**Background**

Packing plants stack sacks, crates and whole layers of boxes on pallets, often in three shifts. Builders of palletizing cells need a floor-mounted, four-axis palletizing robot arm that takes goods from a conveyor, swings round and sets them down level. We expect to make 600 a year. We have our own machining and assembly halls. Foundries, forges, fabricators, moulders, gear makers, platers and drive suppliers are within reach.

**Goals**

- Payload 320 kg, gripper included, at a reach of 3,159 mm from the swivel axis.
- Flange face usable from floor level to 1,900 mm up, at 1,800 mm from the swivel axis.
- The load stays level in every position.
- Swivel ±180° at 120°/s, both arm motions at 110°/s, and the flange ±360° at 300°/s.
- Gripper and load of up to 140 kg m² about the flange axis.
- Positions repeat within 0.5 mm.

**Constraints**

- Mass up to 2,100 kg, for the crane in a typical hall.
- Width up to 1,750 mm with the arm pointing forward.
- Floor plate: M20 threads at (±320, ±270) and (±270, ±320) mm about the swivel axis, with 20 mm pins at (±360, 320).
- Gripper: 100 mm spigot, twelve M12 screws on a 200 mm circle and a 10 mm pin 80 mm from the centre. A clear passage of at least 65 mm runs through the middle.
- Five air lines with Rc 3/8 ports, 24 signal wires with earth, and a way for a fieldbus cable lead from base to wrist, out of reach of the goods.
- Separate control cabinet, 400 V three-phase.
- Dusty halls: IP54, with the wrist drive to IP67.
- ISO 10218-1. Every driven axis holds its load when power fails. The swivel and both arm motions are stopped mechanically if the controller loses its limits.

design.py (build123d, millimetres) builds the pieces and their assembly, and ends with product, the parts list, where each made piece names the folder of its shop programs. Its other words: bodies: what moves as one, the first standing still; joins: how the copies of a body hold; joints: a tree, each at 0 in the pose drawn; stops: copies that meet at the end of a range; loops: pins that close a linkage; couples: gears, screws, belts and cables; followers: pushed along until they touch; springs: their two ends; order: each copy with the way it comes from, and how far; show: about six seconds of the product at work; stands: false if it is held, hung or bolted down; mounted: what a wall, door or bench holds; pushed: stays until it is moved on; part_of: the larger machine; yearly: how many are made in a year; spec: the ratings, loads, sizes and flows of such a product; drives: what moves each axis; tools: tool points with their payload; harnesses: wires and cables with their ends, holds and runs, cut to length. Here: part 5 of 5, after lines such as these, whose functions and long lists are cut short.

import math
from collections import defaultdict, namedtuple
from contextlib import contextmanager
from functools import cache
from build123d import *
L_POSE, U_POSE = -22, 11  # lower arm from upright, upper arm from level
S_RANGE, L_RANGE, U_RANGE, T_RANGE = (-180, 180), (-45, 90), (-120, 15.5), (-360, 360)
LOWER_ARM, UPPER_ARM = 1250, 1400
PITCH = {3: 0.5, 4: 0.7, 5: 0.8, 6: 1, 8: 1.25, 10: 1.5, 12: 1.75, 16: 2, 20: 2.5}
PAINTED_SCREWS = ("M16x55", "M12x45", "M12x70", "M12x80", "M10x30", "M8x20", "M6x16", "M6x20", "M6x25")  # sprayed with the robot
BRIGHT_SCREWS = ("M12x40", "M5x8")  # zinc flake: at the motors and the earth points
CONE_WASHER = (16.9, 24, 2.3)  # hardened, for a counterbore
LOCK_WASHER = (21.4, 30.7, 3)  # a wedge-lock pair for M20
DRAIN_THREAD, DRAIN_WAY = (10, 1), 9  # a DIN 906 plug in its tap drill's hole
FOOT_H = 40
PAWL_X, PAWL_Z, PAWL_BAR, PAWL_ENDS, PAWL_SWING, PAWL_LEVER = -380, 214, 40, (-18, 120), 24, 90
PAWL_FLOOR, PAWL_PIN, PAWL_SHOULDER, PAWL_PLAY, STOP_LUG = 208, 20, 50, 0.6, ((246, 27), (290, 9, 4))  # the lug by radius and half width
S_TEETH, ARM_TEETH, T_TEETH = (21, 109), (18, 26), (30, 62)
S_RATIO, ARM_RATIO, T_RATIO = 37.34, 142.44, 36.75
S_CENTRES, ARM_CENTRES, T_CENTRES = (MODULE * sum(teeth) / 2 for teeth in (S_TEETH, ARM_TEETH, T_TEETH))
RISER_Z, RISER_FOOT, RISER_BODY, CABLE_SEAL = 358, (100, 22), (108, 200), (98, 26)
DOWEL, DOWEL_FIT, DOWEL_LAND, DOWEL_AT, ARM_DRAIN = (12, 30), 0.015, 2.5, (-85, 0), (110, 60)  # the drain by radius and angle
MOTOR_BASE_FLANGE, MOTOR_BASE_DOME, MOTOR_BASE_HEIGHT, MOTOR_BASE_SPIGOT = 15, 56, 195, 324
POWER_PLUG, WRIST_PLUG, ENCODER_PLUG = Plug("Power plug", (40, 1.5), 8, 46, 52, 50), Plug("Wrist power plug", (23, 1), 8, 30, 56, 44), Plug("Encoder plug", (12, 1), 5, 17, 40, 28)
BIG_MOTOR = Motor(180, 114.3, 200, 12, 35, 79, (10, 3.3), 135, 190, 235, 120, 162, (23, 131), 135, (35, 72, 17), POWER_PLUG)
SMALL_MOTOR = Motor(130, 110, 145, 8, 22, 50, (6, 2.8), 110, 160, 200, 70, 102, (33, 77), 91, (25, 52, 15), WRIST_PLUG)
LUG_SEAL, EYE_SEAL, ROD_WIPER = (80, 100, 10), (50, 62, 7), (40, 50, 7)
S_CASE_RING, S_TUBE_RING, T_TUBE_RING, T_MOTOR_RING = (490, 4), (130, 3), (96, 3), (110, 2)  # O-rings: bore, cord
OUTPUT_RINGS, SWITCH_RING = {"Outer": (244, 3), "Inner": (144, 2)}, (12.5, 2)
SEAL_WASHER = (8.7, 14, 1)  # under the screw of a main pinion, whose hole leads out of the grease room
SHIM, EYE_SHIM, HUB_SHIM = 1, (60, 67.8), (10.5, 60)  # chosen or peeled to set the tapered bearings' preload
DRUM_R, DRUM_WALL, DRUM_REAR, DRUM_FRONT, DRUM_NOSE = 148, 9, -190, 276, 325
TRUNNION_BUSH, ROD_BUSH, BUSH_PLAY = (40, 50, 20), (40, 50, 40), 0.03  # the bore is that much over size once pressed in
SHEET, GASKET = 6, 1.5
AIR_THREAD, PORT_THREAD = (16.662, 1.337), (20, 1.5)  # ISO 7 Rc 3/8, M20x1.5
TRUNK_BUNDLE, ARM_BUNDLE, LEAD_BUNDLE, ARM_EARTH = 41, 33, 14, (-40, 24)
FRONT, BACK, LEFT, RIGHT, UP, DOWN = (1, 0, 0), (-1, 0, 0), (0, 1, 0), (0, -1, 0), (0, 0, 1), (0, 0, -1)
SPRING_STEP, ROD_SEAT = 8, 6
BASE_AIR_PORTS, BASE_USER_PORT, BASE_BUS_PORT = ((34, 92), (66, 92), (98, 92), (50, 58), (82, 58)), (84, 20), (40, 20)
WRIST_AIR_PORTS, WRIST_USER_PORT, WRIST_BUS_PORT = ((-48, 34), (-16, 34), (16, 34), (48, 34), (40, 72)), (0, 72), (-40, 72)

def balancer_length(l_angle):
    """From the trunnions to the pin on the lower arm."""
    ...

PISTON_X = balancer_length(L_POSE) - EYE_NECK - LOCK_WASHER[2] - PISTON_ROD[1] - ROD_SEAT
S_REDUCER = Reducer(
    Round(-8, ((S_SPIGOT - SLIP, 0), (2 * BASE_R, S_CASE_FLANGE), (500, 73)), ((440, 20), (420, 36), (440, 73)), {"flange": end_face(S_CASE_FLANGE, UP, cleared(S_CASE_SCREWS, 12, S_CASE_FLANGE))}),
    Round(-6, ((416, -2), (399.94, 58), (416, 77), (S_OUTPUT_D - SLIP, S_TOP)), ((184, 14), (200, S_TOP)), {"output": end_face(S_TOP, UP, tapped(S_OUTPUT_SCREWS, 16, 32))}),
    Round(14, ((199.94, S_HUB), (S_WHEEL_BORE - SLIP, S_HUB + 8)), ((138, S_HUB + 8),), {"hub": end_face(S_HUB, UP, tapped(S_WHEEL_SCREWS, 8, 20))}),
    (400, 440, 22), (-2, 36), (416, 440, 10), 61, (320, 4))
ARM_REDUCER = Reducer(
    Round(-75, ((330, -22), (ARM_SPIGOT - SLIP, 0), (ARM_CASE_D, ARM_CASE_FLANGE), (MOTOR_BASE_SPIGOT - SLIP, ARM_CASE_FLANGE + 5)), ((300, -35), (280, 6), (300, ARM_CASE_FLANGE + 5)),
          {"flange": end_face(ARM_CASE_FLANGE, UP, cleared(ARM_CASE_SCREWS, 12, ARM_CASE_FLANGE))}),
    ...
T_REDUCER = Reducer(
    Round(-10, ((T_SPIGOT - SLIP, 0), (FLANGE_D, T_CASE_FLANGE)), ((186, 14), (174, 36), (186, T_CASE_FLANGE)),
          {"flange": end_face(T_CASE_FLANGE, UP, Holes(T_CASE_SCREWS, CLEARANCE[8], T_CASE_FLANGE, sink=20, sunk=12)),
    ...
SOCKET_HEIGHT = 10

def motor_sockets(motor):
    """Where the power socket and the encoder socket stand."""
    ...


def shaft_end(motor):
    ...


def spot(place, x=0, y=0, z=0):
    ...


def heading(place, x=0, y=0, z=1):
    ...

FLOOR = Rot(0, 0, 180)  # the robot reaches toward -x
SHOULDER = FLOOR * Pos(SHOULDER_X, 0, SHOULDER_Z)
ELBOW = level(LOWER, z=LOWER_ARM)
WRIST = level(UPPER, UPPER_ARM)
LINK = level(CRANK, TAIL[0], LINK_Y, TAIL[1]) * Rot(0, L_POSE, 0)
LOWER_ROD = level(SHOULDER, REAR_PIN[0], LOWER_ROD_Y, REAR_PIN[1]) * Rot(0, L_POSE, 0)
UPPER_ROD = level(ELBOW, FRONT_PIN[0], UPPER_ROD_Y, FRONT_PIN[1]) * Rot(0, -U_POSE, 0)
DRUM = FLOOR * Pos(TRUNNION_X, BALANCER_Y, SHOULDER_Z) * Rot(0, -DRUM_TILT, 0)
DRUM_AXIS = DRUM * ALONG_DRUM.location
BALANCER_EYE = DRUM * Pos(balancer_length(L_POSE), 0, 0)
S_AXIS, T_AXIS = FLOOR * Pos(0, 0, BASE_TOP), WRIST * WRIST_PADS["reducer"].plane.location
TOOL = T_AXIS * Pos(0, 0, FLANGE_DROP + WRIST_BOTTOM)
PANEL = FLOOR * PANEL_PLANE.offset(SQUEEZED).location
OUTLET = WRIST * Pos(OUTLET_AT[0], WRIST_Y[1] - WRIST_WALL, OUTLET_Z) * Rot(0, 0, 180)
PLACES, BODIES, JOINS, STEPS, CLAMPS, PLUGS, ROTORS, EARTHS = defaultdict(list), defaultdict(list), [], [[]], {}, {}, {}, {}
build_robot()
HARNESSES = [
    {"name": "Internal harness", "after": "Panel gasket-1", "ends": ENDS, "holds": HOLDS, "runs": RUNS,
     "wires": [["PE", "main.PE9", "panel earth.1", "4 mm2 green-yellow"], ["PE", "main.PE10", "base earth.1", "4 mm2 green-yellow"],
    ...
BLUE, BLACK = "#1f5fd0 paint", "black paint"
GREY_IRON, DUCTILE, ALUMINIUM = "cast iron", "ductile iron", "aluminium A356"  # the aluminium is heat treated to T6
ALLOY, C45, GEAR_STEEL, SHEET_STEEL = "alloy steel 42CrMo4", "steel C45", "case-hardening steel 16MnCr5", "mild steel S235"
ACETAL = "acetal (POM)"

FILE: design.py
MADE = (
    (GREY_IRON, BLUE, ("Base", "Counterweight", "Balancer lid")),
    (DUCTILE, BLUE, ("Turning head", "Lower arm", "Crank", "Drive link", "Triangle", "Lower rod", "Balancer drum", "Balancer eye")),
    (ALUMINIUM, BLUE, ("Upper arm", "Upper rod half", "Wrist housing", "Motor base")),
    (ALLOY, BLUE, ("Pivot stub", "Support stub", "Elbow shaft", "Fork pin", "Trunnion")),
    (ALLOY, "blackened steel", ("Link pin", "Balancer pin")),
    (C45, BLUE, ("Hub cap", "Eye cap", "Pin cover", "End plate")),
    (C45, "blackened steel", ("Bearing plate", "Stop pawl", "Fork sleeve", "Piston", "S cable tube", "T cable tube", "Shaft washer")),
    (C45, "brass", ("Tool flange",)),
    (GEAR_STEEL, "steel", ("S pinion", "Arm pinion", "T pinion", "S centre gear", "T centre gear", "Input wheel")),
    ("hardened shaft steel", "chrome", ("Piston rod",)),
    ("stainless steel 304", "stainless steel", ("Stub shim",)),
    ("spring steel", "blackened steel", ("Outer spring", "Inner spring")),
    (SHEET_STEEL, BLUE, ("Access cover", "Bottom cover", "Base panel", "Wrist panel", "Clamp bracket", "Clamp slide", "Support cover")),
    (SHEET_STEEL, "blackened steel", ("Stop sleeve", "Lip sleeve", "Cable riser")),
    (ACETAL, "white plastic", ("Glide liner",)),
    ("rubber NBR", "black rubber", ("Cover gasket", "Panel gasket", "Bottom gasket")),
    ("FR4", "green plastic", ("Encoder board",)),
)


def thread(d, pitch, place, z0, z1, male=False):
    return {"male": male, "d": d, "pitch": pitch, "from": spot(place, z=z0), "to": spot(place, z=z1)}


def tapped_holes(pads):
    return [thread(holes.d, holes.thread, pad.plane.location * Pos(*point), 0, -holes.depth) for pad in pads.values() for holes in pad.holes if holes.thread for point in holes.points]


def bought(name, material, finish, grams, threads=()):
    return {"bought": name, "material": material, "finish": finish, "grams": grams, **({"threads": list(threads)} if threads else {})}


def reducer_pieces(name, reducer, unit, case_finish, case, carrier, shaft, bearing):
    return {
        f"{name} reducer case": bought(unit, "steel", case_finish, case, tapped_holes(reducer.case.pads)),
        f"{name} reducer carrier": bought(unit, "steel", "steel", carrier, tapped_holes(reducer.carrier.pads)),
        f"{name} reducer input": bought(unit, "steel", "steel", shaft, tapped_holes(reducer.shaft.pads)),
        f"{name} main bearing": bought(unit, "bearing steel 100Cr6", "steel", bearing),
        f"{name} reducer seal": bought(unit, "rubber NBR", "black rubber", 100),
        f"{name} O-ring": {"bought": "ORING {}x{}".format(*reducer.o_ring)},
    }


def motor_pieces(name, motor, unit, frame, stator, rotor, brake, bearing):
    power, encoder = (plane.location for plane in motor_sockets(motor))
    return {
        f"{name} frame": bought(unit, "aluminium", BLACK, frame),
        f"{name} stator": bought(unit, "steel", "copper", stator),
        f"{name} rotor": bought(unit, "steel", "steel", rotor, tapped_holes(shaft_end(motor))),
        f"{name} bearing": bought(unit, "bearing steel 100Cr6", "steel", bearing),
        f"{name} brake": bought(unit, "steel", BLACK, brake, [thread(*motor.plug.thread, power, 0, SOCKET_HEIGHT, True)]),
        f"{name} encoder": bought(unit, "aluminium", BLACK, 500, [thread(*ENCODER_PLUG.thread, encoder, 0, SOCKET_HEIGHT, True)]),
    }


SCREW_FINISH = {**dict.fromkeys(PAINTED_SCREWS, BLUE), **dict.fromkeys(BRIGHT_SCREWS, "zinc steel")}

O_RINGS = {"S case": S_CASE_RING, "S tube": S_TUBE_RING, "T tube": T_TUBE_RING, "T motor": T_MOTOR_RING, "Switch": SWITCH_RING, **{f"{name} output": size for name, size in OUTPUT_RINGS.items()}}
PORT = [thread(*PORT_THREAD, Location(), 0, -10, True)]
PIECES = {
    **{name: {"folder": name.lower().replace(" ", "_"), "material": material, "finish": finish} for material, finish, names in MADE for name in names},
    **reducer_pieces("S", S_REDUCER, "hollow cycloidal reducer RV-500C class, 4900 N m, 37.34:1", BLUE, 49000, 82000, 14000, 4200),
    **reducer_pieces("Arm", ARM_REDUCER, "cycloidal reducer RV-700N class, 7000 N m, 142.44:1", "blackened steel", 36000, 54000, 1800, 3600),
    **reducer_pieces("T", T_REDUCER, "hollow cycloidal reducer RV-100C class, 980 N m, 36.75:1", BLUE, 9500, 5600, 3200, 600),
    **motor_pieces("Main motor", BIG_MOTOR, "AC servo motor 400 V 5.5 kW, 35 N m at 1500 rpm, 4000 rpm at most, with 24 V brake and batteryless multi-turn absolute encoder", 3000, 9000, 8000, 5500, 290),
    **motor_pieces("Wrist motor", SMALL_MOTOR, "AC servo motor 400 V 1.8 kW, 11.5 N m at 1500 rpm, 4000 rpm at most, with shaft seal, 24 V brake and batteryless multi-turn absolute encoder", 2200, 2400, 2000, 2400, 130),
    **{plug.piece: bought(f"M{plug.thread[0]} angled plug, {plug.poles} poles, {amps} A, screened", "zinc", BLACK, grams, [thread(*plug.thread, Location(), 0, SOCKET_HEIGHT + 2)])
       for plug, amps, grams in ((POWER_PLUG, 70, 480), (WRIST_PLUG, 30, 160), (ENCODER_PLUG, 4, 40))},
    "Bearing 32013 cup": bought("tapered roller bearing 32013, 65x100x23", "bearing steel 100Cr6", "steel", 210),
    "Bearing 32013 cone": bought("tapered roller bearing 32013, 65x100x23", "bearing steel 100Cr6", "steel", 420),
    "Bearing 32008 cup": bought("tapered roller bearing 32008, 40x68x19", "bearing steel 100Cr6", "steel", 90),
    "Bearing 32008 cone": bought("tapered roller bearing 32008, 40x68x19", "bearing steel 100Cr6", "steel", 180),
    "Fork bearing outer ring": bought("sealed roller bearing SL04 5010, 50x80x40", "bearing steel 100Cr6", "steel", 300),
    "Fork bearing inner ring": bought("sealed roller bearing SL04 5010, 50x80x40", "bearing steel 100Cr6", "steel", 460),
    **{name: bought(f"radial shaft seal DIN 3760 {name.split()[1]} FKM", "rubber FKM", "black rubber", 40) for name in PLACES if name.startswith("Seal ") and "washer" not in name},
    **{name: {"bought": f"ISO4762 {name.split()[1]} 12.9", "finish": SCREW_FINISH.get(name.split()[1], "blackened steel")} for name in PLACES if name.startswith("Screw ")},
    "Pinion bearing outer ring": bought("sealed ball bearing 6012-2RS, 60x95x18", "bearing steel 100Cr6", "steel", 180),
    "Pinion bearing inner ring": bought("sealed ball bearing 6012-2RS, 60x95x18", "bearing steel 100Cr6", "steel", 240),
    "Pivot bearing outer ring": bought("spherical roller bearing 22211 E, 55x100x25", "bearing steel 100Cr6", "steel", 290),
    "Pivot bearing inner ring": bought("spherical roller bearing 22211 E, 55x100x25", "bearing steel 100Cr6", "steel", 540),
    "Circlip": bought("circlip for a bore, DIN 472 100x3", "spring steel", "blackened steel", 50),
    "Lock washer": bought("wedge-lock washer pair for M20, {}x{}x{}".format(*LOCK_WASHER), "steel", "zinc steel", 8),
    "Support bearing outer ring": bought("cylindrical roller bearing NU211 C4, 55x100x21", "bearing steel 100Cr6", "steel", 500),
    "Support bearing inner ring": bought("cylindrical roller bearing NU211 C4, 55x100x21", "bearing steel 100Cr6", "steel", 170),
    **{name: bought("graphite-plugged bronze bush {}x{}x{}".format(*size), "phosphor bronze", "bronze", grams) for name, size, grams in (("Bush", TRUNNION_BUSH, 100), ("Rod bush", ROD_BUSH, 200))},
    "Rod wiper": bought("rod wiper {}x{}x{} NBR".format(*ROD_WIPER), "rubber NBR", "black rubber", 10),
    "Cable seal": bought("split multi-cable seal for a bore of {} x {}, soft EPDM".format(*CABLE_SEAL), "rubber EPDM", "black rubber", 220),
    **{f"{name} O-ring": {"bought": "ORING {}x{}".format(*size)} for name, size in O_RINGS.items()},
    "Seal washer M8": bought("bonded seal washer {}x{}x{}".format(*SEAL_WASHER), "steel", "zinc steel", 0.7),
    "Cone washer": bought("hardened conical washer {}x{}x{} for M16 cap screws".format(*CONE_WASHER), "steel", "blackened steel", 4),
    "Washer M12": {"bought": "ISO7089 M12 300 HV", "finish": BLUE},
    "Washer M16": {"bought": "ISO7089 M16 300 HV", "finish": BLUE},
    **{f"{name} shim": bought("laminated peel shim {}x{}x{}".format(*size, SHIM), "steel", "steel", grams) for name, size, grams in (("Eye cap", EYE_SHIM, 6), ("Hub", HUB_SHIM, 21))},
    "Dowel": bought("diamond locating pin {} x {}, hardened, with a round shank and a head with lands of {}".format(*DOWEL, DOWEL_LAND), "steel", "steel", 22),
    "Shoulder screw": bought(f"shoulder screw ISO 7379 {PAWL_PIN} x {PAWL_SHOULDER}, M16, class 12.9", "steel", "blackened steel", 230, [thread(16, PITCH[16], Location(), 0, -22, True)]),
    **{name: bought("screw plug DIN 906 M{}x{}".format(*size), "steel", BLUE, grams, [thread(*size, Location(), 0, -8, True)]) for name, size, grams in (("Drain plug", DRAIN_THREAD, 4), ("Lid plug", PORT_THREAD, 17))},
    "Vent plug": bought("screw plug M6 with sealing ring", "steel", "zinc steel", 3, [thread(6, 1, Location(), 0, -6, True)]),
    "Countersunk screw": {"bought": "ISO10642 M10x25", "finish": BLUE},
    "Set screw": {"bought": "ISO4026 M10x30"},
    "Stud": {"bought": "ROD M20x60 10.9"},
    "Nut": {"bought": "ISO4032 M12", "finish": BLUE},
    "Washer": {"bought": "ISO7089 M20", "finish": "brass"},
    # the floor bolts go on for 27 mm into the cell's floor plate
    "Floor bolt": {**bought("socket-head screw M20x70, class 12.9, drawn down to the floor plate", "steel", "blackened steel", 240, [thread(20, 2.5, Location(), -18, -FOOT_H - 3, True)]), "hosted": True},
    "Grease nipple": bought("grease nipple DIN 71412 A M6", "steel", "zinc steel", 3, [thread(6, 1, Location(), 0, -5.5, True)]),
    "Buffer": bought("polyurethane stop buffer 36 x 16 with M8 stud", "TPU", "black rubber", 45, [thread(8, 1.25, Location(), 0, -12, True)]),
    "Trunk clamp": bought(f"padded harness clamp {TRUNK_BUNDLE} with hinged lid", "PA6", "black plastic", 60),
    "Low trunk clamp": bought(f"padded harness clamp {TRUNK_BUNDLE} with hinged lid, without post", "PA6", "black plastic", 50),
    "Arm clamp": bought(f"padded harness clamp {ARM_BUNDLE} with hinged lid", "PA6", "black plastic", 50),
    "Lead clamp": bought(f"padded harness clamp {LEAD_BUNDLE} with hinged lid", "PA6", "black plastic", 40),
    "Air union": bought("panel union M20x1.5, Rc 3/8 to 8 mm push-in", "brass", "nickel", 60, PORT + [thread(*AIR_THREAD, Location(), 16, 5)]),
    "User socket": bought("circular panel socket M20x1.5, 25 poles, with cap", "zinc", "nickel", 70, PORT),
    "Tube gland": bought("panel gland M20x1.5 for a fieldbus cable, with a spigot for 14 mm tube", "PA6", "black plastic", 12, PORT),
    "Main socket": bought("modular heavy-duty panel connector size 24B, 690 V 50 A: four 3-pole power modules, a brake module, a screened signal module, leading PE and earth bar", "aluminium", "grey paint", 480),
    "Zone switch": bought("inductive proximity switch 24 V, 10 mm range, IP67", "PBT-GF30", "black plastic", 180),
    "Board spacer": bought("nylon spacer 3.2 x 6 x 10", "PA6", "white plastic", 0.3),
}

FORWARD_TILT, UPWARD_TILT = heading(FLOOR, 0, 1, 0), heading(FLOOR, 0, -1, 0)
GEAR_EFFICIENCY = 0.85
REDUCER_LIMITS = {S_RATIO: (4900, 12250), ARM_RATIO: (7000, 17500), T_RATIO: (980, 2450)}  # rated and peak N m
# With the rated load, U holds 5000 N m at most. L holds 8300, of which the balancer leaves 5700 to its drive.
AXES = {  # direction, teeth, reducer ratio, reducer, wheel, the motor's rated and peak N m, degrees a second
    "S": (list(UP), S_TEETH, S_RATIO, "S reducer {}-1", "S centre gear-1", 35, 87, 120),
    "L": (FORWARD_TILT, ARM_TEETH, ARM_RATIO, "Arm reducer {}-1", "Input wheel-1", 35, 87, 110),
    "U": (UPWARD_TILT, ARM_TEETH, ARM_RATIO, "Arm reducer {}-2", "Input wheel-2", 35, 87, 110),
    "T": (list(UP), T_TEETH, T_RATIO, "T reducer {}-1", "T centre gear-1", 11.5, 28.7, 300),
}


def hinge(name, carrier, moves, place, axis=FORWARD_TILT, **more):
    return {"name": name, "type": "hinge", "on": carrier, "moves": moves, "at": spot(place), "axis": axis, **more}


def drive_train():
    """Motor, spur stage and reducer of each axis."""
    joints, couples, drives = [], [], []
    for axis, (way, (small, large), ratio, reducer, wheel, rated, peak, speed) in AXES.items():
        body, face, stator, rotor, driver = ROTORS[axis]
        centre = {"S": S_AXIS, "T": T_AXIS}.get(axis, face * Pos(ARM_CENTRES if axis == "L" else -ARM_CENTRES, 0, -MOTOR_BASE_HEIGHT))
        gain = GEAR_EFFICIENCY * ratio * large / small
        joints += [hinge(f"{axis} input", body, f"{axis} input", centre, way), hinge(f"{axis} rotor", body, f"{axis} rotor", face, way)]
        couples += [{"follows": f"{axis} input", "drive": axis, "ratio": ratio, "between": [reducer.format("input"), reducer.format("carrier")], "unit": True},
                    {"follows": f"{axis} rotor", "drive": f"{axis} input", "ratio": -large / small, "between": [driver, wheel]}]
        rated, peak = (min(round(torque * gain - 5, -1), limit) for torque, limit in zip((rated, peak), REDUCER_LIMITS[ratio]))
        drives.append({"joint": axis, "by": [stator, rotor], "rated": rated, "peak": peak, "speed": speed, "brake": True})
    return joints, couples, drives


GEAR_JOINTS, COUPLES, DRIVES = drive_train()
# The controller keeps the angle between the arms within 20 to 169 degrees: L has its whole range at U = -18, and U at L = 57.
U_FOR_L, L_FOR_U = -18, 57


def pose(s, l, u, t, seconds):
    return {"move": {"S": s, "L": l - L_POSE, "U": u - U_POSE, "T": t}, "seconds": seconds}


product = {
    "name": "Four-axis palletizing robot, 320 kg",
    "yearly": 600,
    "pieces": PIECES,
    "bodies": dict(BODIES),
    "joins": JOINS,
    "joints": [
        hinge("S", "base", "head", S_AXIS, list(UP), range=list(S_RANGE)),
        hinge("L", "head", "lower arm", SHOULDER, range=[v - L_POSE for v in L_RANGE], after={"U": U_FOR_L - U_POSE}),
        hinge("U", "head", "crank", SHOULDER, UPWARD_TILT, range=[v - U_POSE for v in U_RANGE], after={"L": L_FOR_U - L_POSE}),
        hinge("elbow", "lower arm", "upper arm", ELBOW),
        hinge("wrist pivot", "upper arm", "wrist", WRIST),
        hinge("T", "wrist", "flange", T_AXIS, list(UP), range=list(T_RANGE)),
        hinge("crank pin", "crank", "drive link", LINK),
        hinge("triangle hub", "lower arm", "triangle", ELBOW),
        hinge("lower rod foot", "head", "lower rod", LOWER_ROD),
        hinge("upper rod root", "triangle", "upper rod", UPPER_ROD),
        hinge("trunnions", "head", "drum", DRUM),
        hinge("S stop", "base", "pawl", FLOOR * Pos(PAWL_X, 0, PAWL_Z), list(UP), range=[-PAWL_SWING, PAWL_SWING]),
        {"name": "balancer stroke", "type": "slide", "on": "drum", "moves": "piston", "at": spot(DRUM, DRUM_FRONT), "axis": heading(DRUM_AXIS),
         "range": [balancer_length(angle) - balancer_length(L_POSE) + spare for angle, spare in ((0, -1), (L_RANGE[1], 1))]},
        *GEAR_JOINTS,
    ],
    "loops": [
        {"between": ["drive link", "upper arm"], "at": spot(LINK, z=LOWER_ARM), "axis": FORWARD_TILT},
        {"between": ["lower rod", "triangle"], "at": spot(LOWER_ROD, z=LOWER_ARM), "axis": FORWARD_TILT},
        {"between": ["upper rod", "wrist"], "at": spot(UPPER_ROD, UPPER_ARM), "axis": FORWARD_TILT},
        {"between": ["piston", "lower arm"], "at": spot(BALANCER_EYE), "axis": FORWARD_TILT},
    ],
    "stops": [{"joint": "S stop", "at": at, "between": ["Stop pawl-1", f"Stop sleeve-{k}"]} for k, at in enumerate((PAWL_SWING, -PAWL_SWING), 1)],
    "followers": [{"joint": "S stop", "between": ["Stop pawl-1", "Turning head-1"], "pushed": True}],
    "couples": COUPLES,
    "drives": DRIVES,
    "springs": [{"copy": name, "from": ["piston", spot(DRUM, x)], "to": ["drum", spot(DRUM, DRUM_FRONT)]} for name, x in (("Outer spring-1", PISTON_X), ("Inner spring-1", PISTON_X + SPRING_STEP))],
    "tools": [{"on": "Tool flange-1", "at": spot(TOOL), "payload_kg": 320}],
    "harnesses": HARNESSES,
    "order": STEPS[0],
    # one palletizing cycle: down to the conveyor, lift, swing and turn the load, set it down far out, and back
    "show": [pose(0, 25, -50, 0, 1.2), pose(0, 0, -10, 0, 0.8), pose(70, 20, -5, 90, 1.2), pose(70, 55, -35, 90, 1), pose(70, 15, -5, 90, 0.8), pose(0, L_POSE, U_POSE, 0, 1.2)],
    "stands": False,
    "mounted": ["Base-1"],
    "part_of": "palletizing cell with an anchored floor plate",
    "spec": {"grams": 1680000, "volts": 400, "ip": 54, "mates": [["Tool flange-1", "PCD 200"]],
             "flows": [{"of": "air", "bar": 5, "in": spot(PANEL, *inlet, SHEET + 10), "out": spot(OUTLET, *outlet, SHEET + 10), "bore": 5} for inlet, outlet in zip(BASE_AIR_PORTS, WRIST_AIR_PORTS)]},
}
